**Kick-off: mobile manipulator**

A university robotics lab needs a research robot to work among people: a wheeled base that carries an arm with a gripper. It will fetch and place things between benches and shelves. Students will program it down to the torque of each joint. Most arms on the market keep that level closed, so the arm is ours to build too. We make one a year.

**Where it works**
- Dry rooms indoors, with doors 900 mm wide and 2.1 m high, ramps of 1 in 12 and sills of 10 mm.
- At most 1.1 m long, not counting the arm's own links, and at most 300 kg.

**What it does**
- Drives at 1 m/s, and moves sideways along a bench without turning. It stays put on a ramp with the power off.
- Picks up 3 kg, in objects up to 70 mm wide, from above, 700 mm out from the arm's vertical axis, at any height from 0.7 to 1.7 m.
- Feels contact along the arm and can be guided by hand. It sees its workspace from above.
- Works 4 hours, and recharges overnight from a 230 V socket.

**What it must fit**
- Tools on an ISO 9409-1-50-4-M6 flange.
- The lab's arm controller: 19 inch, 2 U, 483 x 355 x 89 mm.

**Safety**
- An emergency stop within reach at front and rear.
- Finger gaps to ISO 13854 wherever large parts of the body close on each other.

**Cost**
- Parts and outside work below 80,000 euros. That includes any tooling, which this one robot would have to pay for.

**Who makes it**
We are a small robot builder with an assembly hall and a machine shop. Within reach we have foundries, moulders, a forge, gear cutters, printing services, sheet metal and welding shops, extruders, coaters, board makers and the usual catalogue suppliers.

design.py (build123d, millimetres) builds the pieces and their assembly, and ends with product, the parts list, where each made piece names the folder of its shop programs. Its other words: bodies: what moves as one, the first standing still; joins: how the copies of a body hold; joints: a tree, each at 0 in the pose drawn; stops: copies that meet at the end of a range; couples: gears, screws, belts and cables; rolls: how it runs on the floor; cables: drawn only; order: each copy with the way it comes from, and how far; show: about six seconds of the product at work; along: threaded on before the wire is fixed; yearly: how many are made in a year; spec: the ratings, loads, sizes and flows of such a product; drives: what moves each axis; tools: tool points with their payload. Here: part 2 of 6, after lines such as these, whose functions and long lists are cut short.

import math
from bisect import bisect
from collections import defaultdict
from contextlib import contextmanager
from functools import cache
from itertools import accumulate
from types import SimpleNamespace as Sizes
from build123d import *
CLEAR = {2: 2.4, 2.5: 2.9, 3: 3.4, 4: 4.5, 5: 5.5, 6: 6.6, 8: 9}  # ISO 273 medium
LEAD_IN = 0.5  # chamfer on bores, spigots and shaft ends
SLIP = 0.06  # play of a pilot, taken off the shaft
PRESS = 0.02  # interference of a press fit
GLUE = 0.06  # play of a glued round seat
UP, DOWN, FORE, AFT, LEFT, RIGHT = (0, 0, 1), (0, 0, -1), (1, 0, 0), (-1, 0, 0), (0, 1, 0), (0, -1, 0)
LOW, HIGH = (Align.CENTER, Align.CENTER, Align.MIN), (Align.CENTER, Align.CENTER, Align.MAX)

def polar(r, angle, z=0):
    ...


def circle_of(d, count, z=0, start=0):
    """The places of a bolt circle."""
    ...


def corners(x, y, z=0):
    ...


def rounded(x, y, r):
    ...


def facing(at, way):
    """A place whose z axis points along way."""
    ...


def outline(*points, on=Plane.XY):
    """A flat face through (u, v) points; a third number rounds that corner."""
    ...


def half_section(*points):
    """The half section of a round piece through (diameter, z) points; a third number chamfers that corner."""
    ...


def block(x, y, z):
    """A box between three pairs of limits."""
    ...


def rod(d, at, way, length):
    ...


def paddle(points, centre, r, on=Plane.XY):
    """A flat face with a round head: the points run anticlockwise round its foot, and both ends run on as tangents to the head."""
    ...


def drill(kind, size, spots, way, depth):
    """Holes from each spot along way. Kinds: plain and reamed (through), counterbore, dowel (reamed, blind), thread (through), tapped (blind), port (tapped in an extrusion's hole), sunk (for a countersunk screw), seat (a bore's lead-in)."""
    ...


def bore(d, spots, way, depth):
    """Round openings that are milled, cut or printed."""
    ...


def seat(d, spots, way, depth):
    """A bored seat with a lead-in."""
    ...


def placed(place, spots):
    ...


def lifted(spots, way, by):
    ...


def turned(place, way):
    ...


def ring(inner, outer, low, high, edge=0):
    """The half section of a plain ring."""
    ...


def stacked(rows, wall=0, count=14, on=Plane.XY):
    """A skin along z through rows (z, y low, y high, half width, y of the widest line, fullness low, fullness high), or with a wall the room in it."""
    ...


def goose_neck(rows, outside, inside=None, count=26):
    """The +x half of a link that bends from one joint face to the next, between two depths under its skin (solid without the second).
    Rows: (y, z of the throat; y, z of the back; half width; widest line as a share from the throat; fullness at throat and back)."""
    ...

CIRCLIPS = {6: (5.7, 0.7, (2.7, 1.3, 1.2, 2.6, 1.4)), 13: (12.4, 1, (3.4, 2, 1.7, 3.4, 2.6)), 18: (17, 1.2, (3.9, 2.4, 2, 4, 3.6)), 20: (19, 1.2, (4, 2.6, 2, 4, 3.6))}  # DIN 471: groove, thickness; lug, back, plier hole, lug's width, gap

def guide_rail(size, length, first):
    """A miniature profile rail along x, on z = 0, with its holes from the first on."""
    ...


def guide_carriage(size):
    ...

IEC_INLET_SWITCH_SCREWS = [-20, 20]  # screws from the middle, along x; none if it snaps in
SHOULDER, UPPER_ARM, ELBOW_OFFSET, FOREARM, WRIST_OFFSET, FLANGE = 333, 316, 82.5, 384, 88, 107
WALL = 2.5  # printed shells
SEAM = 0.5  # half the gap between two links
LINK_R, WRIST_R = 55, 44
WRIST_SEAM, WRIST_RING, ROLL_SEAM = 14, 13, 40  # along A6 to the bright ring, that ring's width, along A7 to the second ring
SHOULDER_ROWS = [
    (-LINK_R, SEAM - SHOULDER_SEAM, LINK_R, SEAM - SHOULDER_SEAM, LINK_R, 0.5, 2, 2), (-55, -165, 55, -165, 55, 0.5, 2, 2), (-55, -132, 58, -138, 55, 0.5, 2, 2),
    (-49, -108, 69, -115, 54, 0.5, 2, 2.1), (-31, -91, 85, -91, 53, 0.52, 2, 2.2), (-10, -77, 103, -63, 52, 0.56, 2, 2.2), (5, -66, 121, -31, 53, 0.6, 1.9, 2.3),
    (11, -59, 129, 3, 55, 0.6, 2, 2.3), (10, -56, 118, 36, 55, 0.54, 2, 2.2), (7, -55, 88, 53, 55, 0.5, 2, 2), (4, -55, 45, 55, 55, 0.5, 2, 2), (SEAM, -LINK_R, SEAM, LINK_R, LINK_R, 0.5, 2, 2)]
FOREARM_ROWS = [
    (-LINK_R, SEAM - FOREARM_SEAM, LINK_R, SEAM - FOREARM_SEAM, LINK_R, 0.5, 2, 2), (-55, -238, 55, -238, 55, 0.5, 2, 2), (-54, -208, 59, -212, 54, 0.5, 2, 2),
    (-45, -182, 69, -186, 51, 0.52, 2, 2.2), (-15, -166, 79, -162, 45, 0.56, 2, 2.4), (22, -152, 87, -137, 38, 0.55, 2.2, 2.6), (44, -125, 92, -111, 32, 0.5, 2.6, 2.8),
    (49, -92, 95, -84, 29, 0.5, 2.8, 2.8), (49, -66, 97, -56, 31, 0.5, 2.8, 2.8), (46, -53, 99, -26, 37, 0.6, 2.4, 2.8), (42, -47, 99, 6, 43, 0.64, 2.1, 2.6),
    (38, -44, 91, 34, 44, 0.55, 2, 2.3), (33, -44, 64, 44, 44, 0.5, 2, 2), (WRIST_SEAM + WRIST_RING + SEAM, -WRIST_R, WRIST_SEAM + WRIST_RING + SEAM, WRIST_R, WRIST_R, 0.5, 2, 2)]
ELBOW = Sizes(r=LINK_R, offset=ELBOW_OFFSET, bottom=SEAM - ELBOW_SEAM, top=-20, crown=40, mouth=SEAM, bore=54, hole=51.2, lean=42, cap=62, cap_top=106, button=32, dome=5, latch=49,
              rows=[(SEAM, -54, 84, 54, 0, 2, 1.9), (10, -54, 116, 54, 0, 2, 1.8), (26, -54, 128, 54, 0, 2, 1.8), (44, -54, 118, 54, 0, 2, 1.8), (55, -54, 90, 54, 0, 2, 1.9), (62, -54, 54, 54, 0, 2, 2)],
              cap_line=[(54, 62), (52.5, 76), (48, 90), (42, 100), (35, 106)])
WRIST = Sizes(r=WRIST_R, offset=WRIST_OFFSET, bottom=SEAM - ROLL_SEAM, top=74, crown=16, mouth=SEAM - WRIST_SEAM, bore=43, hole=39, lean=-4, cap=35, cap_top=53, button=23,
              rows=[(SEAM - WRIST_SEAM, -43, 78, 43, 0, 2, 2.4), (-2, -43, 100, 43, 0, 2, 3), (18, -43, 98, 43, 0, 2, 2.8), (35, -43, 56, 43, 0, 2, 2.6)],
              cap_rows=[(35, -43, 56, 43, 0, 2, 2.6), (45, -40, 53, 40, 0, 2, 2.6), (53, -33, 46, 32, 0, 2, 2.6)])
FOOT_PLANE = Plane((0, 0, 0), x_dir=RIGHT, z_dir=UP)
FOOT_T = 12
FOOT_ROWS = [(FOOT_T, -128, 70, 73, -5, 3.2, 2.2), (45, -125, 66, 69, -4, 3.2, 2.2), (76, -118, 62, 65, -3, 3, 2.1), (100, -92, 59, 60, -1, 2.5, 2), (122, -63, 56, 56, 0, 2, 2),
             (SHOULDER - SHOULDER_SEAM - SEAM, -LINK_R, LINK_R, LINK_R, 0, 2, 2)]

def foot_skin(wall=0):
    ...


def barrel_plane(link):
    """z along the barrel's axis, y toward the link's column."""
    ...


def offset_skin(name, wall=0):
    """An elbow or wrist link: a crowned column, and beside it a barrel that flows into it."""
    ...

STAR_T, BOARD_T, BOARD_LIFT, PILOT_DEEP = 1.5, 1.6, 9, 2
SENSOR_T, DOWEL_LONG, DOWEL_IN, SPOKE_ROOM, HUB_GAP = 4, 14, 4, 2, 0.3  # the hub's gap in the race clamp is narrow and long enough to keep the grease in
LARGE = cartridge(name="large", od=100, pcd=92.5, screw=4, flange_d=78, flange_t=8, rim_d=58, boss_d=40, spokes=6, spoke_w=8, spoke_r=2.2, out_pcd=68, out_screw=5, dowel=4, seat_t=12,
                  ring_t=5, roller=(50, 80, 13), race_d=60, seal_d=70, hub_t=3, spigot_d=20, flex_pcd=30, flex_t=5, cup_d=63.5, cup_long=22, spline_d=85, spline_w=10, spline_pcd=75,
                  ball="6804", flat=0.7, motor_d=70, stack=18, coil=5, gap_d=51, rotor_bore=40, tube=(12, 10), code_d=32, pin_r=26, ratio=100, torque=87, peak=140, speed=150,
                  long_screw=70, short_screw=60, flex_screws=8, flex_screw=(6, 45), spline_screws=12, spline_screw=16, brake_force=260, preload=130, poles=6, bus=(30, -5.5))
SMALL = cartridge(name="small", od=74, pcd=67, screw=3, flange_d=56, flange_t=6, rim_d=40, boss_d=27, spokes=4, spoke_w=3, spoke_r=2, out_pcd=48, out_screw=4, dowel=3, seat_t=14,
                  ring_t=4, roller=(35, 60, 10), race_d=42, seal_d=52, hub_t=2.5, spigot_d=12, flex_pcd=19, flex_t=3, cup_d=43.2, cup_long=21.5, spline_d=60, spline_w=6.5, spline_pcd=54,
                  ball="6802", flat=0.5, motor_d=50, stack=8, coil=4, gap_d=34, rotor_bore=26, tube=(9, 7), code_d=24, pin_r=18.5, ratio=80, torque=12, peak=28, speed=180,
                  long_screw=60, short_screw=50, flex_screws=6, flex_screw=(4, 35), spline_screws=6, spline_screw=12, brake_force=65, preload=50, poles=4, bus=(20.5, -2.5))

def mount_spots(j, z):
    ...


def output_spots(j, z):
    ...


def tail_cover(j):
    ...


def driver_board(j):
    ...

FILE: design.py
def make_small_tail_cover():
    return tail_cover(SMALL)


def make_large_driver_board():
    return driver_board(LARGE)


def make_small_driver_board():
    return driver_board(SMALL)


# ================================================================ ARM: frames
# Each cartridge as it sits in its link. It reaches across the seam into the link that it turns.
PLATE_OUT, FRAME_R, FLAT, COLLAR_T = 49, 50, 48.5, 14
REACH_ACROSS, WRIST_ACROSS = 37, 58  # from a link's middle plane to the output face of A2 and A4, and of A6
A1_FACE, A3_FACE, A5_FACE, A7_FACE = -242, -167, -155.5, -72


def drive_at(at, way, x_dir):
    return Plane(at, x_dir=x_dir, z_dir=way).location


DRIVES = [(LARGE, 1, drive_at((0, 0, A1_FACE), DOWN, AFT)), (LARGE, 1, drive_at((0, -REACH_ACROSS, 0), RIGHT, FORE)), (LARGE, 3, drive_at((0, 0, A3_FACE), DOWN, RIGHT)),
          (LARGE, 4, drive_at((ELBOW_OFFSET, -REACH_ACROSS, 0), RIGHT, FORE)), (SMALL, 4, drive_at((0, 0, A5_FACE), DOWN, RIGHT)),
          (SMALL, 6, drive_at((WRIST_OFFSET, -WRIST_ACROSS, 0), RIGHT, AFT)), (SMALL, 6, drive_at((0, 0, A7_FACE), DOWN, RIGHT))]
# Where each output face lies in the link that is bolted to it, z pointing into that link.
OUTPUTS = [(0, drive_at((0, 0, SHOULDER + A1_FACE), DOWN, FORE)), (2, drive_at((0, REACH_ACROSS, 0), LEFT, FORE)), (2, drive_at((0, 0, -UPPER_ARM - A3_FACE), UP, LEFT)),
           (3, drive_at((ELBOW_OFFSET, REACH_ACROSS, 0), LEFT, FORE)), (5, drive_at((0, 0, -FOREARM - A5_FACE), UP, FORE)), (5, drive_at((0, WRIST_ACROSS, 0), LEFT, FORE)),
           (7, Pos(0, 0, -A7_FACE) * Rot(0, 0, 22.5))]
SHOULDER_WEB, FOREARM_WEB, WEB_TOP, ELBOW_WEB_TOP = 26, 18, -96, -65
NECK = Sizes(back=70, root=-116, heel=53, knee=-90, shoulder=30, flare=40, tube_top=-124, cheek=31, cheek_r=8.5, wing=(12, 7), hole=(20, 16), hole_z=-70)  # links 1 and 2: as deep as their shells allow
FOREARM_BACK, FOREARM_HEAD = 80, 35
# Shell screws: the face that each boss sits on, on the +x side (shoulder, forearm) or on the side of the barrel (elbow, wrist).
SHELL_SCREWS = {1: [(FLAT, 0, -165), (SHOULDER_WEB, 41, -72), (FLAT, 41, 0)], 2: [(FLAT, 0, -142), (SHOULDER_WEB, 42, -72), (FLAT, 42, 0)],
                3: [(-9, FLAT, -90), (9, FLAT, -90)], 5: [(FOREARM_WEB, 33, -208), (FOREARM_WEB, 54, -166), (FOREARM_WEB, 63, -62)], 6: [(0, SMALL.od / 2 - 1, -7)]}
ELBOW_PLATE_SCREW, WRIST_CAP_SCREW = (47, PLATE_OUT, -56), (47, 14, 0)
SHELL_THREAD, COLLAR_THREAD = 7, 7.5  # the tap's lead ends past the screw's tip; in a thin collar the drill runs on into the bore


def collar_seat(number):
    """Bore and bolt circle for a cartridge's tail and flange."""
    j, _, place = DRIVES[number - 1]
    drill("tapped", j.screw, placed(place, mount_spots(j, j.z_seat)), turned(place, DOWN), 10.5 if j is LARGE else 9.5)
    seat(j.pilot_d, placed(place, [(0, 0, j.z_seat)]), turned(place, DOWN), j.z_seat - j.z_board + 13)


def output_seat(number):
    """Recess, bolt circle and dowel hole for the rim of a cartridge's torque sensor; its spokes and boss stand free in the bore."""
    j, place = DRIVES[number - 1][0], OUTPUTS[number - 1][1]
    way, thick = turned(place, UP), j.seat_t - SENSOR_T
    seat(j.sensor_d + SLIP, placed(place, [(0, 0, -PILOT_DEEP)]), way, PILOT_DEEP + SENSOR_T)
    bore(j.rim_d, placed(place, [(0, 0, SENSOR_T)]), way, thick)
    drill("plain", CLEAR[j.out_screw], placed(place, output_spots(j, SENSOR_T)), way, thick)
    drill("dowel", j.dowel + 0.02, placed(place, [(j.out_pcd / 2, 0, SENSOR_T)]), way, DOWEL_IN + 0.5)


def frame_foot(low, high, top, wing, turn=0):
    """The round foot of a frame, with two flats for the shells, and the cradle that rises from it on the barrel's side."""
    with BuildPart() as foot:
        with BuildSketch(Plane.XY.offset(low)):
            Circle(FRAME_R)
            Rectangle(2 * FLAT, 2 * PLATE_OUT, rotation=turn, mode=Mode.INTERSECT)
        extrude(amount=top - low)
        add(block((-FRAME_R, FRAME_R), (-FRAME_R, wing), (high, top)), mode=Mode.SUBTRACT)
    return foot.part


def shoulder_plate(inner, wing):
    """The neck and round head of links 1 and 2, and the shoulders that spread the neck's load into the foot."""
    n, throat = NECK, (SHOULDER_WEB, -52, 10)
    flared, straight = [(n.flare, WEB_TOP), (SHOULDER_WEB, WEB_TOP + n.flare - SHOULDER_WEB, 10), throat], [(SHOULDER_WEB, n.root), throat]
    with BuildPart() as plate:
        extrude(paddle([(n.shoulder, PLATE_OUT), (-n.shoulder, PLATE_OUT)], (0, 0), FRAME_R, Plane.XY.offset(n.root)), WEB_TOP - n.root, UP)
        for side, back in ((flared, PLATE_OUT), (straight, n.back)):
            extrude(paddle([(-x, *rest) for x, *rest in side[::-1]] + side, (0, 0), FRAME_R, Plane.XZ.offset(-inner)), back - inner, LEFT)
        profile = outline((wing, n.root), (n.heel, n.root), (n.back, n.knee, 20), (n.back, 2 * FRAME_R), (wing, 2 * FRAME_R), on=Plane.YZ)
        extrude(profile, FLAT, FORE, both=True, mode=Mode.INTERSECT)
        way = outline(*rounded(n.hole[0] / 2, n.hole[1] / 2, 7), on=Plane.XZ.offset(-n.back))
        extrude(Pos(0, 0, n.hole_z) * way, n.back - inner, RIGHT, mode=Mode.SUBTRACT)  # cable way
    return plate.part


def side_screws(link):
    for side in (1, -1):
        drill("tapped", 3, [(side * x, y, z) for x, y, z in SHELL_SCREWS[link]], (-side, 0, 0), SHELL_THREAD)


def face_screws(link):
    for side in (1, -1):
        drill("tapped", 3, [(x, side * y, z) for x, y, z in SHELL_SCREWS[link]], (0, -side, 0), COLLAR_THREAD)


def make_shoulder_frame():
    low = A1_FACE - LARGE.z_seat
    with BuildPart() as frame:
        add(frame_foot(low, NECK.tube_top, WEB_TOP, NECK.wing[0]))
        add(shoulder_plate(-REACH_ACROSS - LARGE.z_seat, NECK.wing[0]))
        collar_seat(1)
        collar_seat(2)
        side_screws(1)
    return frame.part


def make_upper_arm_frame():
    face, inner = OUTPUTS[2][1].position.Z, REACH_ACROSS - PILOT_DEEP
    with BuildPart() as frame:
        add(frame_foot(face - PILOT_DEEP, face + LARGE.seat_t, WEB_TOP, NECK.wing[1]))
        add(shoulder_plate(inner, NECK.wing[1]))
        gap = outline((-NECK.cheek, WEB_TOP), (-NECK.cheek, face + LARGE.seat_t, NECK.cheek_r), (NECK.cheek, face + LARGE.seat_t, NECK.cheek_r), (NECK.cheek, WEB_TOP), on=Plane.XZ)
        extrude(gap, inner, LEFT, mode=Mode.SUBTRACT)  # between two cheeks, for the cable and the screws
        bore(LARGE.rim_d, [(0, 0, face + SENSOR_T)], UP, LARGE.seat_t + NECK.cheek_r)  # the sensor's bore runs on through the cheeks' fillets
        bore(LARGE.flange_d + 2, [(0, PLATE_OUT, 0)], LEFT, NECK.back)
        output_seat(2)
        output_seat(3)
        side_screws(2)
    return frame.part


def elbow_frame(inner, head, wing, way):
    low = A3_FACE - LARGE.z_seat
    with BuildPart() as frame:
        add(frame_foot(low, low + COLLAR_T, ELBOW_WEB_TOP, wing, 90))
        extrude(paddle([(0, ELBOW_WEB_TOP), (52, ELBOW_WEB_TOP)], (ELBOW_OFFSET, 0), head, Plane.XZ.offset(-inner)), PLATE_OUT - inner, LEFT)
        root = [(0, ELBOW_WEB_TOP, 6), (-8, ELBOW_WEB_TOP), (-8, ELBOW_WEB_TOP - 1), (8, ELBOW_WEB_TOP - 1), (8, ELBOW_WEB_TOP), (52, ELBOW_WEB_TOP)]
        extrude(paddle(root, (ELBOW_OFFSET, 0), head, Plane.XZ.offset(-inner)), FLAT - inner, LEFT)  # the fillet at its root
        extrude(Plane.XZ.offset(-inner) * Pos(ELBOW_OFFSET, 0) * Rot(0, 0, 220) * outline((way, -7, 6), (74, -7, 6), (74, 7, 6), (way, 7, 6)), PLATE_OUT - inner, LEFT, mode=Mode.SUBTRACT)  # cable way
        face_screws(3)
        drill("tapped", 3, [ELBOW_PLATE_SCREW], RIGHT, SHELL_THREAD)
    return frame.part


def make_elbow_frame():
    with BuildPart() as frame:
        add(elbow_frame(REACH_ACROSS - PILOT_DEEP, 44, 14, 47))
        add(block((0, 48), (14, REACH_ACROSS - PILOT_DEEP), (ELBOW_WEB_TOP, ELBOW_WEB_TOP + 12)))  # the rib that ties web and cradle
        collar_seat(3)
        output_seat(4)
    return frame.part


def make_upper_forearm_frame():
    with BuildPart() as frame:
        add(elbow_frame(-REACH_ACROSS - LARGE.z_seat, FRAME_R, 24, 51))
        collar_seat(4)
        collar_seat(5)
    return frame.part


def make_forearm_frame():
    face, r, back = OUTPUTS[4][1].position.Z, SMALL.flange_d / 2 + 4, FOREARM_BACK
    low, high, inner = face - PILOT_DEEP, face + SMALL.seat_t, WRIST_ACROSS - PILOT_DEEP
    with BuildPart() as frame:
        extrude(outline((-r, -r, r - 1), (r, -r, r - 1), (r, 47, 14), (-r, 47, 14), on=Plane.XY.offset(low)), high - low, UP)
        extrude(outline((22, high), (47, high), (47, -200, 30), (back, -128, 40), (back, -70), (inner, -70), (inner, -128, 20), (22, -166, 20), on=Plane.YZ), FOREARM_WEB, FORE, both=True)
        side = [(FOREARM_WEB, -70), (FOREARM_WEB, -48, 12)]
        extrude(paddle([(-x, *rest) for x, *rest in side[::-1]] + side, (0, 0), FOREARM_HEAD, Plane.XZ.offset(-inner)), back - inner, LEFT)
        bore(SMALL.flange_d + 2, [(0, WRIST_ACROSS + SMALL.seat_t, 0)], LEFT, back)
        output_seat(5)
        output_seat(6)
        side_screws(5)
        drill("tapped", 3, COVER.screws, RIGHT, SHELL_THREAD)
    return frame.part


def make_wrist_frame():
    """Two collars at right angles: the plan view and the side view, each cut right through."""
    r, far = SMALL.od / 2, WRIST_OFFSET + SMALL.od / 2
    y0, z0 = -WRIST_ACROSS - SMALL.z_seat, A7_FACE - SMALL.z_seat
    with BuildPart() as frame:
        extrude(paddle([(47, y0, 6), (far, y0), (far, 14), (41, 14, 6)], (0, 0), r), 2 * r, UP, both=True)
        extrude(paddle([(42, 0, 6), (-r, 0), (-r, z0), (41, z0, 6)], (WRIST_OFFSET, 0), r, Plane.XZ), 2 * r, LEFT, both=True, mode=Mode.INTERSECT)
        Box(400, 2 * SHELL_SCREWS[6][0][1], 400, mode=Mode.INTERSECT)
        collar_seat(6)
        collar_seat(7)
        face_screws(6)
        drill("tapped", 3, [WRIST_CAP_SCREW], RIGHT, SHELL_THREAD)
    return frame.part


def make_wrist_ring():
    with BuildPart() as trim:
        revolve(ring(SMALL.od + GLUE, 2 * WRIST.bore, 0, WRIST_RING - SEAM, LEAD_IN), Axis.Z)
    return trim.part


# ---- foot
FOOT_BOLTS = [(-8, 84, FOOT_T), (-8, -84, FOOT_T), (-140, 44, FOOT_T), (-140, -44, FOOT_T)]  # four M8
FOOT_DOWELS = [(-76, 78, FOOT_T), (-76, -78, FOOT_T)]  # two 6 mm pins
FOOT_PIN = Sizes(hole=6.02, slot=8)  # the right pin locates the foot; the left one only clocks it, in a slot that points at the right one
FOOT_SHELL_SCREWS = [(58, 0, FOOT_T), (-98, 46, FOOT_T), (-98, -46, FOOT_T)]
PEDESTAL = Sizes(od=96, bore=79, pcd=87.5, screw=5, cable_z=48, cable_d=16)
FOOT_SINK = 6
FOOT_FRONT = Sizes(seam=9, groove=0.6, angle=55, z=(26, 75))  # the seam and the four screws of the shell's front; the upper two sit low enough to reach the pedestal


def foot_screws(side, r):
    """Their places, and the way out."""
    return [polar(r, side * FOOT_FRONT.angle, z) for z in FOOT_FRONT.z], polar(1, side * FOOT_FRONT.angle)


def dowel_slot():
    with BuildPart() as slot:
        with BuildSketch(Plane(FOOT_DOWELS[0])):
            SlotOverall(FOOT_PIN.slot, FOOT_PIN.hole, rotation=90)
        extrude(amount=-FOOT_T)
    return slot.part


def make_foot_plate():
    pin_slot = dowel_slot()
    side = [(-152, 58, 22), (-70, 95, 60), (22, 95, 30), (74, 42, 60)]
    with BuildPart() as plate:
        extrude(outline(*[(x, -y, r) for x, y, r in side], *side[::-1]), FOOT_T, UP)
        bore(PEDESTAL.bore - 2, [(0, 0, 0)], UP, FOOT_T)
        seat(PEDESTAL.od + SLIP, [(0, 0, FOOT_T)], DOWN, PILOT_DEEP)
        drill("plain", CLEAR[8], FOOT_BOLTS, DOWN, FOOT_T)
        add(pin_slot, mode=Mode.SUBTRACT)
        drill("reamed", FOOT_PIN.hole, FOOT_DOWELS[1:], DOWN, FOOT_T)
        drill("sunk", PEDESTAL.screw - 1, circle_of(PEDESTAL.pcd, 8, 0, 22.5), UP, FOOT_T - PILOT_DEEP)
        drill("plain", CLEAR[4], FOOT_SHELL_SCREWS, DOWN, FOOT_T)
        drill("counterbore", 9, [(x, y, 0) for x, y, _ in FOOT_SHELL_SCREWS], UP, FOOT_SINK)
    return plate.part


def make_pedestal():
    p, j, face, low = PEDESTAL, LARGE, SHOULDER + A1_FACE, FOOT_T - PILOT_DEEP
    with BuildPart() as pedestal:
        revolve(half_section((p.bore, low, LEAD_IN), (p.od, low, LEAD_IN), (p.od, face - 8), (j.sensor_d + 5, face - 2), (j.sensor_d + 5, face + PILOT_DEEP), (j.sensor_d + SLIP, face + PILOT_DEEP, LEAD_IN),
                             (j.sensor_d + SLIP, face - SENSOR_T), (j.rim_d, face - SENSOR_T), (j.rim_d, face - j.seat_t), (p.bore, face - j.seat_t)), Axis.Z)
        drill("plain", CLEAR[j.out_screw], placed(OUTPUTS[0][1], output_spots(j, SENSOR_T)), DOWN, j.seat_t - SENSOR_T)
        drill("dowel", j.dowel + 0.02, [(j.out_pcd / 2, 0, face - SENSOR_T)], DOWN, DOWEL_IN + 0.5)
        drill("tapped", p.screw - 1, circle_of(p.pcd, 8, low, 22.5), UP, 11.5)
        drill("plain", p.cable_d, [(-p.od / 2, 0, p.cable_z)], FORE, 12)
        for spots, way in (foot_screws(side, p.od / 2) for side in (1, -1)):
            drill("thread", 3, spots, tuple(-Vector(way)), (p.od - p.bore) / 2)
    return pedestal.part


# ---- link 7: tool flange ISO 9409-1-50-4-M6
ISO = Sizes(od=63, pcd=50, pilot=31.5, pilot_deep=6, pin=6, screw=6)
ROLL = Sizes(od=84, top=ROLL_SEAM + WRIST_RING + 1, waist=92, lead_z=85, lead_d=8, grip_z=(78, 86), key_lead=(9, 85), key_lead_d=4, plug=16)


def make_tool_flange():
    j, face, rim = SMALL, -A7_FACE, SENSOR_T - A7_FACE
    with BuildPart() as flange:
        revolve(half_section((j.od + 2, ROLL.top, LEAD_IN), (ROLL.od, ROLL.top, LEAD_IN), (ROLL.od, ROLL.waist, 2), (ISO.od + 6, ROLL.waist), (ISO.od, ROLL.waist + 3), (ISO.od, FLANGE, LEAD_IN),
                             (ISO.pilot, FLANGE, LEAD_IN), (ISO.pilot, FLANGE - ISO.pilot_deep), (24, FLANGE - ISO.pilot_deep), (24, ROLL.waist), (j.rim_d - 3, ROLL.waist), (j.rim_d - 3, rim + 1),
                             (j.rim_d, rim + 1), (j.rim_d, rim), (j.sensor_d + SLIP, rim), (j.sensor_d + SLIP, face - PILOT_DEEP, LEAD_IN), (j.od + 2, face - PILOT_DEEP)), Axis.Z)
        place = OUTPUTS[6][1]
        drill("plain", CLEAR[j.out_screw], placed(place, output_spots(j, SENSOR_T)), UP, j.seat_t - SENSOR_T)
        drill("counterbore", 7.5, placed(place, output_spots(j, FLANGE - face)), DOWN, FLANGE - face - j.seat_t)
        drill("dowel", j.dowel + 0.02, placed(place, [(j.out_pcd / 2, 0, SENSOR_T)]), UP, DOWEL_IN + 0.5)
        drill("tapped", ISO.screw, circle_of(ISO.pcd, 4, FLANGE, 45), DOWN, 9.5)
        drill("dowel", ISO.pin, [(ISO.pcd / 2, 0, FLANGE)], DOWN, 6)
        drill("plain", ROLL.lead_d, [polar(ROLL.od / 2, 225, ROLL.lead_z)], polar(1, 45), 26)
        drill("tapped", 3, [polar(ROLL.od / 2, 45, z) for z in ROLL.grip_z], polar(1, 225), SHELL_THREAD)
        drill("plain", ROLL.key_lead_d, placed(Rot(0, 0, -45), [(ROLL.key_lead[0], ROLL.od / 2, ROLL.key_lead[1])]), polar(1, 225), 28)
    return flange.part


def make_hand_socket():
    """With the hand's plug in it; z = 0 is the flange's rim."""
    shank = ROLL.lead_d - GLUE
    with BuildPart() as socket:
        revolve(half_section((0, -12), (shank, -12, 0.3), (shank, 0), (11, 0), (11, 2), (9, 2), (9, 4), (10, 4), (10, 11, 1), (6, 11), (6, ROLL.plug), (0, ROLL.plug)), Axis.Z)
    return socket.part


# ================================================================ ARM: shells
BOSS_D, RECESS_D, BOSS_FLOOR, TIE_GRIP = 10, 6.6, 2.5, 4.5
TIE_HOLE = 3.8  # ISO 273 coarse and 0.2 for printing, so that the screws find inserts that lie far apart
INSERT = Sizes(hole=4, long=5.7, deep=7)  # heat-set, M3
TIES = {1: [(0, 115, 0)], 2: [(0, 115, 0)], 5: [(0, 87, 16), (0, -42, -212)], 6: [(-24, 0, 50), (24, 0, 50)]}  # screws from one half into inserts in the other
# Where a wall would run out to a knife edge, it ends square: this far from the elbow's axis, inside the wrist cap's rim, and to each side of the hand's coupler
BLUNT = Sizes(elbow=32, wrist=3, hand=15)
SNAP = Sizes(reach=8, barb=0.8, t=1.4, play=0.3, arc=14, gap=50)  # four fingers, pressed free from inside once the barrel shell is off
FOOT_LIGHT = Sizes(x=(14, 22), z=(32, 98))
FOOT_SOCKET = Sizes(at=(-74, -68, 48), d=16, pad=28, thick=12)
SWITCH_SOCKET, NETWORK_SOCKET = Sizes(at=(-32, 70, 52), d=16, pad=24, thick=8), Sizes(at=(-66, 70, 48), d=22, pad=39, thick=12)  # on the foot's left
NETWORK_SOCKET.flange, NETWORK_SOCKET.screws = (26, 31, 1.5), [(9.5, 12, 0), (-9.5, -12, 0)]  # D size
BUTTON_SCREW = Sizes(at=(-24, 0, ELBOW.cap_top - 2), d=2.9, pilot=2.3, long=6.5, floor=1.5, lug=7)
COVER = Sizes(gap=0.4, t=1.5, edge=[(110, -176), (62, -160), (80, -124), (85, -70), (85, 60), (110, 60)], screws=[(0, FOREARM_BACK, -108), (0, FOREARM_BACK, -72)])  # on the forearm's back; its screws


def with_bosses(shell, clip, seats, ties, way, floor=BOSS_FLOOR, inserts=False):
    """A half shell with a recessed boss over each seat, and one from the parting at each tie: for the screw, or blind for its insert."""
    spots = [(Vector(s), floor, CLEAR[3]) for s in seats] + [(Vector(s), TIE_GRIP, TIE_HOLE) for s in ties]
    with BuildPart() as half:
        add(shell)
        add([rod(BOSS_D + 1.5 * (thick == TIE_GRIP), spot, way, 70) & clip for spot, thick, _ in spots])
        add([facing(spot, way) * Solid.revolve(half_section((0, -1), (hole, -1), (hole, thick), (RECESS_D, thick), (RECESS_D, 70), (0, 70)), 360, Axis.Z)
             for spot, thick, hole in spots[:len(seats) if inserts else None]], mode=Mode.SUBTRACT)
        if inserts:
            bore(INSERT.hole, lifted(ties, way, -1), way, INSERT.deep + 1)
    return half.part


def make_insert():
    with BuildPart() as insert:
        revolve(ring(3, INSERT.hole, -INSERT.long, 0), Axis.Z)
    return insert.part


@cache
def neck_shell(link, inserts=False):
    rows = FOREARM_ROWS if link == 5 else SHOULDER_ROWS
    with BuildPart() as half:
        add(with_bosses(goose_neck(rows, 0, WALL), goose_neck(rows, WALL / 2), SHELL_SCREWS[link], TIES[link], FORE, inserts=inserts))
        if link == 5:
            bore(BOSS_D + 0.6, COVER.screws, LEFT, 30)
    return half.part


def mirrored(shape, about):
    with BuildPart() as other:
        add(shape.mirror(about))
    return other.part


def make_shoulder_rear_shell():
    return neck_shell(1)


def make_shoulder_front_shell():
    return mirrored(neck_shell(1, True), Plane.YZ)


def make_upper_arm_rear_shell():
    return neck_shell(2)


def make_upper_arm_front_shell():
    return mirrored(neck_shell(2, True), Plane.YZ)


def make_forearm_lower_shell():
    return neck_shell(5)


def make_forearm_upper_shell():
    return mirrored(neck_shell(5, True), Plane.YZ)


def make_forearm_cover():
    c = COVER
    with BuildPart() as skin:
        add(goose_neck(FOREARM_ROWS, -c.gap - c.t, -c.gap))
        extrude(outline(*c.edge, on=Plane.YZ), LINK_R, FORE, both=True, mode=Mode.INTERSECT)
    with BuildPart() as cover:
        add(with_bosses(skin.part, goose_neck(FOREARM_ROWS, -c.gap - c.t / 2), c.screws, [], LEFT))
        mirror(about=Plane.YZ)
    return cover.part


@cache
def offset_shell(name, side):
    """The half of an elbow or wrist link on the barrel's side (1) or on the other (-1)."""
    back = block((-200, 200), (-200, 0), (-200, 200))
    if name == "elbow":  # the barrel's floor behind the frame's web goes with the back half
        back += Solid.extrude(paddle([(-1.5, ELBOW_WEB_TOP - 1), (52.6, ELBOW_WEB_TOP - 1)], (ELBOW_OFFSET, 0), FRAME_R + 0.6, Plane.XZ), (0, 12, 0))
    with BuildPart() as half:
        add(offset_skin(name))
        add(offset_skin(name, WALL), mode=Mode.SUBTRACT)
        add(back, mode=Mode.SUBTRACT if side > 0 else Mode.INTERSECT)
        if name == "wrist":
            bore(4, [(0, 0, WRIST.top + 1)], DOWN, 2 * WALL)  # the keypad's lead
        if (name, side) == ("wrist", 1):
            add(stacked([(z, *WRIST.rows[-1][1:]) for z in (WRIST.cap - 2 * WALL, WRIST.cap + 1)], BLUNT.wrist, 2, barrel_plane(WRIST)), mode=Mode.SUBTRACT)
        if (name, side) == ("elbow", -1):
            add(barrel_plane(ELBOW).location * block((-ELBOW.bore, ELBOW.bore), (0, BLUNT.elbow), (SEAM / 2, 2 * WALL)), mode=Mode.SUBTRACT)
    return half.part


def make_elbow_barrel_shell():
    with BuildPart() as shell:
        add(with_bosses(offset_shell("elbow", 1), offset_skin("elbow", WALL / 2), [*SHELL_SCREWS[3], ELBOW_PLATE_SCREW], [], LEFT))
        e, low = ELBOW, ELBOW.cap - SNAP.reach
        rim = Solid.revolve(half_section((2 * e.latch, low), (2 * e.bore - 2, low), (2 * e.bore - 2, e.cap - 0.5), (2 * e.latch, e.cap - 0.5, 0.8)), 360, Axis.Z)  # the cap snaps behind it
        add(barrel_plane(e).location * (rim - block((-SNAP.gap / 2, SNAP.gap / 2), (0, e.bore), (low, e.cap - 3))))  # cut away where the cable passes
    return shell.part


def make_elbow_back_shell():
    return with_bosses(offset_shell("elbow", -1), offset_skin("elbow", WALL / 2), [(x, -y, z) for x, y, z in SHELL_SCREWS[3]], [], RIGHT)


def make_wrist_barrel_shell():
    return with_bosses(offset_shell("wrist", 1), offset_skin("wrist", WALL / 2), SHELL_SCREWS[6], TIES[6], LEFT)


def make_wrist_back_shell():
    return with_bosses(offset_shell("wrist", -1), offset_skin("wrist", WALL / 2), [(x, -y, z) for x, y, z in SHELL_SCREWS[6]], TIES[6], RIGHT, inserts=True)


def make_elbow_cap():
    """Along z, the barrel's axis."""
    e, lip, ledge = ELBOW, ELBOW.latch - SNAP.play, ELBOW.cap - SNAP.reach - SNAP.play
    with BuildPart() as cap:
        with BuildSketch(Plane.XZ):
            with BuildLine():
                Spline(*e.cap_line)
                Polyline(e.cap_line[-1], (e.button, e.cap_top), (e.button, e.cap_top - 2), (e.button - 4, e.cap_top - 2), (e.button - 4, e.cap_top - 4), (e.button + 1.5, e.cap_top - 4))
                Spline((e.button + 1.5, e.cap_top - 4), *[(r - WALL, z - 1) for r, z in e.cap_line[-2:0:-1]], (e.bore - WALL, e.cap + 4))
                Polyline((e.bore - WALL, e.cap + 4), (lip - SNAP.t, e.cap + 2), (lip - SNAP.t, e.cap), e.cap_line[0])
            make_face()
        revolve(axis=Axis.Z)
        finger = outline((lip - SNAP.t, e.cap), (lip - SNAP.t, ledge - 3.5), (lip - 0.4, ledge - 3.5), (e.latch + SNAP.barb, ledge - 0.5), (e.latch + SNAP.barb, ledge), (lip, ledge), (lip, e.cap), on=Plane.XZ)
        add([Rot(0, 0, 45 + 90 * k - SNAP.arc / 2) * Solid.revolve(finger, SNAP.arc, Axis.Z) for k in range(4)])
        with Locations(*[Rot(0, 0, angle) * Pos(0, e.bore - 2, e.cap + 9) for angle in (-48, -16, 16, 48)]):
            Box(16, 10, 3, mode=Mode.SUBTRACT)  # vents
        s = BUTTON_SCREW
        extrude(Pos(*s.at) * outline((BOSS_D / 2, -BOSS_D / 2, 4), (BOSS_D / 2, BOSS_D / 2, 4), (-e.button - s.at[0], BOSS_D / 2), (-e.button - s.at[0], -BOSS_D / 2)), s.lug, DOWN)
        bore(s.pilot, [s.at], DOWN, s.lug)
    return cap.part


def make_elbow_button():
    e, r = ELBOW, ELBOW.button - 0.2
    with BuildPart() as button:
        with BuildSketch(Plane.XZ):
            with BuildLine():
                Polyline((r, e.cap_top), (r, e.cap_top - 2), (e.button - 5, e.cap_top - 2))
                Spline((e.button - 5, e.cap_top - 2), (0, e.cap_top + e.dome - WALL), tangents=((-1, 0.3), (-1, 0)))
                Line((0, e.cap_top + e.dome - WALL), (0, e.cap_top + e.dome))
                Spline((0, e.cap_top + e.dome), (r, e.cap_top), tangents=((1, 0), (1, -0.3)))
            make_face()
        revolve(axis=Axis.Z)
        s, crown = BUTTON_SCREW, e.cap_top + e.dome
        add(rod(BOSS_D, s.at, UP, 2.5))
        bore(CLEAR[3], [s.at], UP, s.floor)
        bore(RECESS_D, lifted([s.at], UP, s.floor), UP, e.dome)
        with BuildSketch(Plane.YZ):
            with BuildLine():
                ThreePointArc((-r, e.cap_top - 0.5), (0, crown - 0.5), (r, e.cap_top - 0.5))
                Polyline((r, e.cap_top - 0.5), (r, crown + 1), (-r, crown + 1), (-r, e.cap_top - 0.5))
            make_face()
        extrude(amount=0.4, both=True, mode=Mode.SUBTRACT)  # the line across its dome
    return button.part


def wrist_button(gap):
    w = WRIST
    return stacked([(z, gap - w.button, w.button + 11 - gap, w.button - 2 - gap, 0, 2, 2.8) for z in (w.cap_top - 1.2, w.cap_top + 1)], count=2, on=barrel_plane(w))


def make_wrist_cap():
    on, rows = barrel_plane(WRIST), WRIST.cap_rows
    with BuildPart() as cap:
        add(stacked(rows, count=8, on=on))
        add(stacked([(rows[0][0] - 0.3, *rows[0][1:]), *rows[1:-1], (rows[-1][0] - WALL, *rows[-1][1:])], WALL, 8, on), mode=Mode.SUBTRACT)
        add(wrist_button(0), mode=Mode.SUBTRACT)
    return with_bosses(cap.part, stacked([(0, *rows[0][1:]), *rows[:-1], (rows[-1][0] - 2, *rows[-1][1:])], WALL / 2, 12, on), [WRIST_CAP_SCREW], [], LEFT)


def make_wrist_button():
    with BuildPart() as button:
        add(wrist_button(0.05))
    return button.part


def make_keypad():
    with BuildPart() as pad:
        revolve(half_section((0, 0), (54, 0), (54, 1.5, 1), (0, 1.5)), Axis.Z)
        with Locations(*circle_of(34, 4, 1.5)):
            Cylinder(5, 0.6, align=LOW)
    return pad.part


def foot_window(side, gap):
    return block((FOOT_LIGHT.x[0] + gap, FOOT_LIGHT.x[1] - gap), (0, side * 90), (FOOT_LIGHT.z[0] + gap, FOOT_LIGHT.z[1] - gap))


@cache
def foot_wall():
    return foot_skin() - stacked([(FOOT_T - 0.5, *FOOT_ROWS[0][1:]), *FOOT_ROWS[1:-1], (FOOT_ROWS[-1][0] + 0.5, *FOOT_ROWS[-1][1:])], WALL, on=FOOT_PLANE)

def make_foot_shell():
    with BuildPart() as shell:
        add(foot_wall())
        for x, y, z in FOOT_SHELL_SCREWS:
            add(extrude(facing((x, y, z), UP) * Rot(0, 0, math.degrees(math.atan2(y, x))) * outline((-5, -5, 4), (40, -5), (40, 5), (-5, 5, 4)), 16, UP, mode=Mode.PRIVATE) & foot_skin(WALL / 2))
        bore(3.3, FOOT_SHELL_SCREWS, UP, 13)
        for s, inward in ((FOOT_SOCKET, LEFT), (SWITCH_SOCKET, RIGHT), (NETWORK_SOCKET, RIGHT)):
            add(rod(s.pad, s.at, inward, s.thick))
            bore(s.d + 0.4, [s.at], inward, s.thick)
        bore(BUTTON_SCREW.pilot, placed(socket_place(NETWORK_SOCKET), NETWORK_SOCKET.screws), RIGHT, NETWORK_SOCKET.thick)
        add([foot_window(side, 0) for side in (1, -1)], mode=Mode.SUBTRACT)
        f = FOOT_FRONT
        add(block((f.seam, f.seam + f.groove), (-90, 90), (FOOT_T + 2, FOOT_ROWS[-1][0] - 2)) - foot_skin(f.groove), mode=Mode.SUBTRACT)
    shell, room = shell.part, foot_skin(WALL / 2) - rod(PEDESTAL.od, (0, 0, 0), UP, SHOULDER)
    for spots, way in (foot_screws(side, PEDESTAL.od / 2 - 1) for side in (1, -1)):
        shell = with_bosses(shell, room, spots, [], way, BOSS_FLOOR + 1)
    return shell


def make_left_status_light():
    with BuildPart() as lens:
        add(foot_wall() & foot_window(1, 0.05))
    return lens.part


def make_right_status_light():
    return mirrored(make_left_status_light(), Plane.XZ)


def make_status_led():
    with BuildPart() as strip:
        revolve(ring(PEDESTAL.od, PEDESTAL.od + 3, 36, 80), Axis.Z, revolution_arc=10)
    return strip.part


def make_foot_socket():
    with BuildPart() as socket:
        revolve(half_section((0, -FOOT_SOCKET.thick - 6), (FOOT_SOCKET.d, -FOOT_SOCKET.thick - 6), (FOOT_SOCKET.d, 0), (23, 0), (23, 3), (20, 3), (20, 22, 2), (12, 22), (12, 32), (0, 32)), Axis.Z)
    return socket.part


def make_switch_socket():
    s = SWITCH_SOCKET
    with BuildPart() as socket:
        revolve(half_section((0, -s.thick - 6), (s.d, -s.thick - 6), (s.d, 0), (19, 0), (19, 3, LEAD_IN), (14, 3), (14, 10, LEAD_IN), (11, 10), (11, 4), (0, 4)), Axis.Z)
    return socket.part


def socket_place(s):
    return Plane(s.at, x_dir=AFT, z_dir=LEFT).location


def make_network_socket():
    s, (wide, high, t) = NETWORK_SOCKET, NETWORK_SOCKET.flange
    with BuildPart() as socket:
        extrude(outline(*rounded(wide / 2, high / 2, 3.5)), t, UP)
        add(rod(s.d, (0, 0, 0), DOWN, s.thick + 8))
        bore(3.2, s.screws, UP, t)
        add([block((-5.9, 5.9), (-4, 3), (-12, 2)), block((-3, 3), (-6.5, -4), (-12, 2))], mode=Mode.SUBTRACT)  # RJ45
    return socket.part


def make_socket_nut():
    with BuildPart() as nut:
        with BuildSketch():
            RegularPolygon(9.5, 6, major_radius=False)
            Circle(FOOT_SOCKET.d / 2, mode=Mode.SUBTRACT)
        extrude(amount=3)
    return nut.part


GRIP_ROWS = [(26, -46, -12, 26, -29, 5, 5), (44, -46, -8, 24, -27, 5, 5), (66, -42, -6, 22, -24, 5, 5), (82, -37, -6, 20, -21, 4, 4), (88, -32, -9, 16, -20, 4, 4)]
GRIP_KEY = Sizes(y=66, z=-23, seat=14, size=(20, 17), case=4, stroke=1.5, top=9.5)


def make_guide_grip():
    """In the hand's frame; it sits on the rim of the tool flange."""
    on, r = Plane((0, 0, 0), x_dir=AFT, z_dir=LEFT), ROLL.od / 2
    with BuildPart() as grip:
        add(stacked(GRIP_ROWS, count=10, on=on))
        add(rod(ROLL.od, (0, 0, -60), UP, 60), mode=Mode.SUBTRACT)
        bore(CLEAR[3], [(0, r - 2, z - FLANGE) for z in ROLL.grip_z], LEFT, 6)
        bore(RECESS_D, [(0, r + BOSS_FLOOR, z - FLANGE) for z in ROLL.grip_z], LEFT, 60)
        for side in (1, -1):
            extrude(key_plane(side) * key_face(0), 16, mode=Mode.SUBTRACT)
        bore(ROLL.key_lead_d, [(-GRIP_KEY.seat, GRIP_KEY.y + 5, GRIP_KEY.z)], FORE, 2 * GRIP_KEY.seat)  # for the keys' leads
        bore(ROLL.key_lead_d + 1, [(ROLL.key_lead[0], r - 4, ROLL.key_lead[1] - FLANGE)], LEFT, GRIP_KEY.y + 12 - r)
    return grip.part


def key_plane(side):
    return Plane((side * GRIP_KEY.seat, GRIP_KEY.y, GRIP_KEY.z), x_dir=LEFT, z_dir=(side, 0, 0))


def key_face(gap):
    return outline(*rounded(GRIP_KEY.size[0] / 2 - gap, GRIP_KEY.size[1] / 2 - gap, 5))


def make_grip_switch():
    with BuildPart() as switch:
        extrude(key_face(0.15), GRIP_KEY.case)
        bore(6.1, [(0, 0, 1)], UP, GRIP_KEY.case)
    return switch.part


def make_grip_key():
    k = GRIP_KEY
    with BuildPart() as key:
        extrude(Pos(0, 0, k.case + k.stroke) * key_face(0.3), k.top - k.case - k.stroke)
        fillet(key.edges().group_by(Axis.Z)[-1], 1)
        add(rod(6, (0, 0, 1 + k.stroke), UP, k.case))
    return key.part


# ================================================================ HAND: z from the flange face, fingers along y
HAND_ROWS = [(3, -86, 86, 27, 0, 7, 7), (9, -96, 96, 30.5, 0, 7, 7), (22, -102, 102, 31.5, 0, 7, 7), (46, -102.5, 102.5, 31.5, 0, 7, 7), (59, -101.5, 101.5, 30, 0, 7, 7), (66, -97, 97, 26.5, 0, 7, 7)]
COUPLER_T, STROKE, GRASP = 10, 40, 103
PALM = Sizes(top=36, low=42, half=26.5, long=88, cheek=17.5, cheek_long=16, screws=corners(22, 10), rail_x=14, stop=80)
MINI_9 = Sizes(rail_w=9, rail_h=6.5, pitch=20, sink=3.5, gap=2, high=10, wide=20, long=40, along=16, across=15, deep=3)
FINGER_RAIL = Sizes(long=80, mid=39, spots=(-30, 10, 30))
RACK = Sizes(module=1, teeth=18, z=PALM.low + MINI_9.high, t=5.5, back=24.5, y=(-48, 34), carriage=20, backlash=0.08)
PINION_R, PINION_T = RACK.module * RACK.teeth / 2, 5
PINION_Z = RACK.z + RACK.t - PINION_T  # on its shaft's shoulder, clear of the carriages that pass under it
FINGER_SCREWS = [(PALM.rail_x + MINI_9.across / 2, RACK.carriage + k * MINI_9.along / 2) for k in (1, -1)]
FINGER = Sizes(half=9, foot=RACK.z + RACK.t, foot_t=4, tip=112, pad=3, pad_long=18)
GRIP_MOTOR = Sizes(top=12, shaft=6, play=0.03, tip=2, shoulder=7, key=2, keyway=4, worm=14, screws=[(0, -11), (0, 13)])
KEY_WAY = 11  # with the fingers open, the two flange screws and their key go in through the fingers' slot and these holes in the palm
HAND_BOARD = Sizes(size=(38, 56), y=-59, holes=[(0, -24), (0, 24)], lift=3)
HAND_SCREWS, HAND_TIES, HAND_LEAD = [(PALM.half, y, 39) for y in (22, -22)], [(0, y, z) for y in (92, -92) for z in (54, 16)], (0, -75, 3)


def make_hand_coupler():
    with BuildPart() as coupler:
        revolve(half_section((20, -4), (ISO.pilot - SLIP, -4, LEAD_IN), (ISO.pilot - SLIP, 0), (ISO.od, 0, LEAD_IN), (ISO.od, COUPLER_T, LEAD_IN), (20, COUPLER_T)), Axis.Z)
        drill("plain", CLEAR[ISO.screw], circle_of(ISO.pcd, 2, COUPLER_T, 90), DOWN, COUPLER_T)
        drill("counterbore", 10.5, circle_of(ISO.pcd, 2, COUPLER_T, 90), DOWN, 6)
        drill("thread", 4, [(x, y, COUPLER_T) for x, y, _ in PALM.screws], DOWN, COUPLER_T)
        drill("reamed", ISO.pin - PRESS, [polar(ISO.pcd / 2, 45, COUPLER_T)], DOWN, COUPLER_T)
    return coupler.part


def make_hand_frame():
    p = PALM
    with BuildPart() as frame:
        extrude(outline(*rounded(p.half, p.long, 9), on=Plane.XY.offset(p.top)), p.low + 7 - p.top, UP)
        add(block((-p.half, p.half), (-p.stop, p.stop), (p.low, p.low + 7)), mode=Mode.SUBTRACT)  # the ends stop the carriages
        add([block((side * p.cheek, side * p.half), (-p.cheek_long, p.cheek_long), (COUPLER_T, p.top)) for side in (1, -1)])
        screws = [(x, y, p.low) for x, y, _ in p.screws]
        drill("plain", CLEAR[4], screws, DOWN, p.low - COUPLER_T)
        drill("counterbore", 7.5, screws, DOWN, 4.5)
        drill("plain", GRIP_MOTOR.shoulder + 1, [(0, 0, p.low)], DOWN, p.low - p.top)
        drill("plain", KEY_WAY, circle_of(ISO.pcd, 2, p.low, 90), DOWN, p.low - p.top)
        drill("plain", CLEAR[3], [(x, y, p.low) for x, y in GRIP_MOTOR.screws], DOWN, p.low - p.top)
        rails = [(side * p.rail_x, side * (FINGER_RAIL.mid + y), p.low) for side in (1, -1) for y in FINGER_RAIL.spots]
        end, middle = [(x, HAND_BOARD.y + y) for x, y in HAND_BOARD.holes]
        drill("thread", 3, [*rails, (*middle, p.low)], DOWN, p.low - p.top)
        drill("tapped", 3, [(*end, p.top)], UP, 7)
        for side in (1, -1):
            drill("tapped", 3, [(side * x, y, z) for x, y, z in HAND_SCREWS], (-side, 0, 0), SHELL_THREAD + 1)
    return frame.part


def make_grip_motor():
    m = GRIP_MOTOR
    with BuildPart() as motor:
        extrude(outline((-16, -15, 4), (17, -15, 4), (17, 18), (-16, 18, 4), on=Plane.XY.offset(m.top)), PALM.top - m.top, UP)
        add(rod(16, (m.worm, 17, (m.top + PALM.top) / 2), LEFT, 60))
        bore(3, [(x, y, PALM.top) for x, y in m.screws], DOWN, 6)
        bore(m.shoulder + 0.05, [(0, 0, PALM.top)], DOWN, 18)
    return motor.part


def make_grip_motor_shaft():
    """The pinion slides on over the key, and a circlip keeps it against the shoulder: nothing is pressed through the gearbox."""
    d, (groove, clip, _), top = GRIP_MOTOR.shaft - GRIP_MOTOR.play, CIRCLIPS[GRIP_MOTOR.shaft], FINGER.foot
    with BuildPart() as shaft:
        revolve(half_section((0, PALM.top - 18), (GRIP_MOTOR.shoulder, PALM.top - 18), (GRIP_MOTOR.shoulder, PINION_Z), (d, PINION_Z), (d, top), (groove, top), (groove, top + clip + 0.1),
                             (d, top + clip + 0.1), (d, top + GRIP_MOTOR.tip, LEAD_IN), (0, top + GRIP_MOTOR.tip)), Axis.Z)
        half = (GRIP_MOTOR.key - SLIP) / 2
        add(block((0, GRIP_MOTOR.keyway - 0.2), (-half, half), (PINION_Z, FINGER.foot - LEAD_IN)))  # its key, DIN 6885 2 x 2
    return shaft.part


def make_pinion():
    m, base = RACK.module, PINION_R * math.cos(math.radians(20))
    involute = lambda r: math.degrees(math.tan(a := math.acos(min(base / r, 1))) - a)
    half = lambda r: 90 / RACK.teeth - math.degrees(RACK.backlash / 2 / PINION_R) + involute(PINION_R) - involute(r)
    radii, root = [base + (PINION_R + m - base) * (k / 5) ** 1.5 for k in range(6)], PINION_R - 1.25 * m
    with BuildPart() as pinion:
        with BuildSketch():
            with BuildLine():
                for k in range(RACK.teeth):
                    mid = 360 * k / RACK.teeth
                    rise, fall = ([polar(r, mid + side * half(r)) for r in radii] for side in (-1, 1))
                    Line(polar(root, mid - half(base)), rise[0])
                    Spline(*rise)
                    Line(rise[-1], fall[-1])
                    Spline(*fall)
                    Polyline(fall[0], polar(root, mid + half(base)), polar(root, mid + 360 / RACK.teeth - half(base)))
            make_face()
        extrude(amount=PINION_T)
        drill("reamed", GRIP_MOTOR.shaft, [(0, 0, PINION_T)], DOWN, PINION_T)
        Box(GRIP_MOTOR.keyway, GRIP_MOTOR.key, PINION_T, align=(Align.MIN, Align.CENTER, Align.MIN), mode=Mode.SUBTRACT)
    return pinion.part


def rack_gaps():
    """With the hand open, one gap lies opposite the pinion's axis."""
    pitch = math.pi * RACK.module
    return [k * pitch - STROKE for k in range(-2, 15)]


def make_rack():
    m, slope = RACK.module, math.tan(math.radians(20))
    half = math.pi * m / 4 + RACK.backlash / 2
    with BuildPart() as rack:
        add(block((PINION_R - m, RACK.back), RACK.y, (0, RACK.t)))
        gaps = [outline(*[(PINION_R + x, y + side * (half - x * slope)) for x, side in ((-m, -1), (1.25 * m, -1), (1.25 * m, 1), (-m, 1))]) for y in rack_gaps()]
        extrude(gaps, RACK.t, UP, mode=Mode.SUBTRACT)
        drill("plain", CLEAR[3], [(x, y, RACK.t) for x, y in FINGER_SCREWS], DOWN, RACK.t)
    return rack.part


def make_finger():
    f, heel = FINGER, FINGER.foot + FINGER.foot_t
    with BuildPart() as finger:
        add(block((-f.half, RACK.back + 1), (7, 33), (f.foot, heel)))
        add(block((-f.half, PINION_R + 1), (7, 33), (f.foot, f.foot + 1)), mode=Mode.SUBTRACT)  # clears the pinion and the other rack
        extrude(outline((7, heel - 1), (33, heel - 1), (33, heel), (26, heel, 3), (26, 78, 8), (12, f.tip - f.pad_long, 8), (10, f.tip, 2), (f.pad, f.tip), (f.pad, f.tip - f.pad_long - 2), (11, 78, 8), (11, heel, 3), (7, heel), on=Plane.YZ), f.half, FORE, both=True)
        drill("sunk", 3, [(x, y, heel) for x, y in FINGER_SCREWS], DOWN, f.foot_t)
    return finger.part


def make_finger_pad():
    with BuildPart() as pad:
        with BuildSketch():
            RectangleRounded(2 * FINGER.half, FINGER.pad_long, 2)
        extrude(amount=FINGER.pad)
    return pad.part


def make_finger_rail():
    return guide_rail(MINI_9, FINGER_RAIL.long, FINGER_RAIL.long // 2 + FINGER_RAIL.spots[0])


def make_finger_carriage():
    return guide_carriage(MINI_9)


def make_hand_board():
    with BuildPart() as board:
        with BuildSketch():
            Rectangle(*HAND_BOARD.size)
            with Locations(*HAND_BOARD.holes):
                Circle(1.6, mode=Mode.SUBTRACT)
        extrude(amount=BOARD_T)
    return board.part


def hand_shell(inserts):
    inner = [(HAND_ROWS[0][0] + WALL, *HAND_ROWS[0][1:]), *HAND_ROWS[1:-1], (HAND_ROWS[-1][0] - WALL + 0.5, *HAND_ROWS[-1][1:])]
    with BuildPart() as half:
        add(stacked(HAND_ROWS, count=12))
        add(stacked(inner, WALL, 12), mode=Mode.SUBTRACT)
        add(block((-50, 0), (-120, 120), (0, 70)), mode=Mode.SUBTRACT)
        bore(ISO.od + 1, [(0, 0, 0)], UP, COUPLER_T + 0.5)
        add(block((0, ISO.od), (-BLUNT.hand, BLUNT.hand), (0, COUPLER_T + 0.5)), mode=Mode.SUBTRACT)
        bore(8, [(*HAND_LEAD[:2], 0)], UP, 8)
        add(block((-1, FINGER.half + 2), (-70, 70), (60, 70)), mode=Mode.SUBTRACT)  # the fingers' slot
        extrude(outline((-68, 14, 4), (68, 14, 4), (68, 27, 4), (-68, 27, 4), on=Plane.YZ.offset(30.3)), 5, FORE, mode=Mode.SUBTRACT)  # the long recess
    return with_bosses(half.part, stacked(HAND_ROWS, WALL / 2, 12), HAND_SCREWS, HAND_TIES, FORE, 1.5, inserts)


def make_hand_front_shell():
    return hand_shell(False)


def make_hand_rear_shell():
    return mirrored(hand_shell(True), Plane.YZ)


# ================================================================ BASE: body
CORNER_R, NOSE_X, CORNER_Y, SLANT = 133, 347, 261.5, 13  # 960 long, 793 wide over the side panels
CORNER_X, HALF_WIDTH = NOSE_X - CORNER_Y * math.tan(math.radians(SLANT)), CORNER_Y + CORNER_R
HEM, BODY_TOP, DECK_T, DECK_TOP = 24, 240, 6, 296
SHEET, COVER_T, BEND_R, GROMMET_GRIP = 3, 2, 3, 0.5
TUB = Sizes(half=222, floor=HEM + 2 + SHEET, flange=254, bay=219, lead=(36, 76), lead_d=16, pole_d=44, bus_d=30,
            bus=((192, 200), (-192, 200), (0, 215), (60, 215), (-60, 215)), rib=36)
TUB_LEADS = [(side * TUB.lead[0], TUB.lead[1]) for side in (1, -1)]  # to the wheel motors
# Every lead to a skirt or a scanner has a keyed plug on the outside of the tub's end wall; y and z of each
PLUG = Sizes(d=16, play=0.4, behind=8, long=42, left_stop=(350, 200), right_stop=(-350, 200), network=(324, 200), lights=(-324, 200), reset=(298, 200), switch=(-298, 200), mains=(-324, 168))
END_PLUGS = [("Skirt plug", PLUG.left_stop), ("Skirt plug", PLUG.right_stop), ("Skirt plug", PLUG.lights), ("Network plug", PLUG.network)]
TUB_PLUGS = {1: END_PLUGS, -1: [*END_PLUGS, ("Skirt plug", PLUG.reset), ("Switch plug", PLUG.switch), ("Mains plug", PLUG.mains)]}
# While the robot charges, a fan draws air from the front wheel well through the chargers' bay, and out into the rear one
FAN = Sizes(size=80, t=25, pitch=71.5, hole=4.3, bore=76, hub=35, strut=3, blades=7, y=-290, z=135)
FAN_PLACE = Plane((TUB.half - SHEET, FAN.y, FAN.z), x_dir=LEFT, z_dir=AFT).location
VENT = Sizes(w=6, pitch=10, inlets=7, outlets=13, long=96, y=-310, z=94)
# To change the batteries: take off side panels and skirts, pull the plugs, and lift the battery pack out. Four M8 hoist rings go into the rack posts
# in place of the shelf's screws. These eight screws lie outside the riser, where a ratchet reaches them under the deck; then top plate, deck and all on it are hoisted off as one.
TUB_SCREWS = [(x, y, BODY_TOP) for x in (239, -239) for y in (-300, -140, 140, 300)]
SIDE_HALF, PANEL = 282, Sizes(half=240, low=28, flange=32, corner=30, screws=[(228, 222), (-228, 222), (124, 54), (-124, 54)])
RISER = Sizes(reach=332, w=20, h=DECK_TOP - DECK_T - BODY_TOP, above=(0, 140, 330), below=(70, 400), across=(40, 100, 200, 260, 370, 430))
RISER_PLACES = [Rot(0, 0, 90 * k) * Pos(RISER.reach, 0, BODY_TOP) * Rot(0, 0, 135) for k in range(4)]
DECK_OPENING, DECK_SPARES = Sizes(d=85, spots=[(0, 255), (0, -255)]), [(73, 233), (73, -233)]
LIGHT = Sizes(high=18, start=18.5, bars=((190, 63), (140, 51)), back=2, proud=0.5)  # height and end angle of each bar
STOP = Sizes(y=268, z=187, d=22, collar=40, stroke=4)
NOSE_SCREW, LUG = Sizes(y=54, z=190), Sizes(w=20, angles=(28, 58))
# In the rear skirt: the chargers' inlet, IEC 60320 C14, its earth screw, the main switch and the stop loop's reset button
INLET, MAIN_SWITCH = Sizes(y=170, z=185, proud=0.16, screws=[(x, 0, 0) for x in IEC_INLET_SWITCH_SCREWS]), Sizes(y=112, z=185)
RESET, SKIRT_EARTH = Sizes(y=-MAIN_SWITCH.y, z=MAIN_SWITCH.z), Sizes(y=212, z=185)
EARTH_STUDS = Sizes(tub=(-TUB.half, -255, 170), deck=(412, 232, DECK_TOP), ring=0.75)
SCANNER = Sizes(x=412, d=90, foot=74, window=25, high=48, screws=[(0, 25, 0), (0, -25, 0)])
ENDS = (Rot(0, 0, 0), Rot(0, 0, 180))  # front and rear are alike


def plan_corners(inset):
    """The front half of the plan: right corner, nose and left corner, each with its radius."""
    r = CORNER_R - inset
    x = CORNER_X + r * math.tan(math.radians(45 - SLANT / 2))
    return [(x, -CORNER_Y - r, r), (NOSE_X + r / math.cos(math.radians(SLANT)), 0, r), (x, CORNER_Y + r, r)]


def plan(inset, z):
    front = plan_corners(inset)
    return outline(*front, *[(-x, -y, r) for x, y, r in front], on=Plane.XY.offset(z))


def on_slant(y, z):
    """A place on the outside of the front skirt, x pointing out."""
    x = plan_corners(0)[1][0] - abs(y) * math.tan(math.radians(SLANT))
    return Pos(x, y, z) * Rot(0, 0, math.copysign(SLANT, y))


def on_corner(side, angle=0, z=0):
    """The centre of a front corner, x pointing out at an angle from the side."""
    return Pos(CORNER_X, side * CORNER_Y, z) * Rot(0, 0, side * (90 - angle))


NOSE_BLOCKS = [on_slant(side * NOSE_SCREW.y, BODY_TOP - SHEET) * Pos(-COVER_T - LUG.w / 2, 0, 0) for side in (1, -1)]
LUGS = [on_corner(side, angle, BODY_TOP - SHEET) * Pos(math.sqrt((CORNER_R - COVER_T) ** 2 - LUG.w ** 2 / 4) - LUG.w / 2, 0, 0) for side in (1, -1) for angle in LUG.angles]


def top_spots(places):
    return [(*tuple((end * place).position)[:2], BODY_TOP) for end in ENDS for place in places]


def top_leads():
    return [(*LIFT.lead, BODY_TOP)] + top_spots([Pos(SCANNER.x, 0, 0)])


def riser_spots(along, z):
    return [spot for place in RISER_PLACES for spot in placed(place, [(s, 0, z) for s in along])]


def axle_bolts(x):
    return [(x, side * y, ROCKER.z) for side in (1, -1) for y in PACKING.bolts]


def floor_spots():
    return [spot for unit in BAY_UNITS.values() for place in unit.places for spot in placed(place, ear_spots(unit, 0))]


def fan_screws(z):
    return corners(FAN.pitch / 2, FAN.pitch / 2, z)
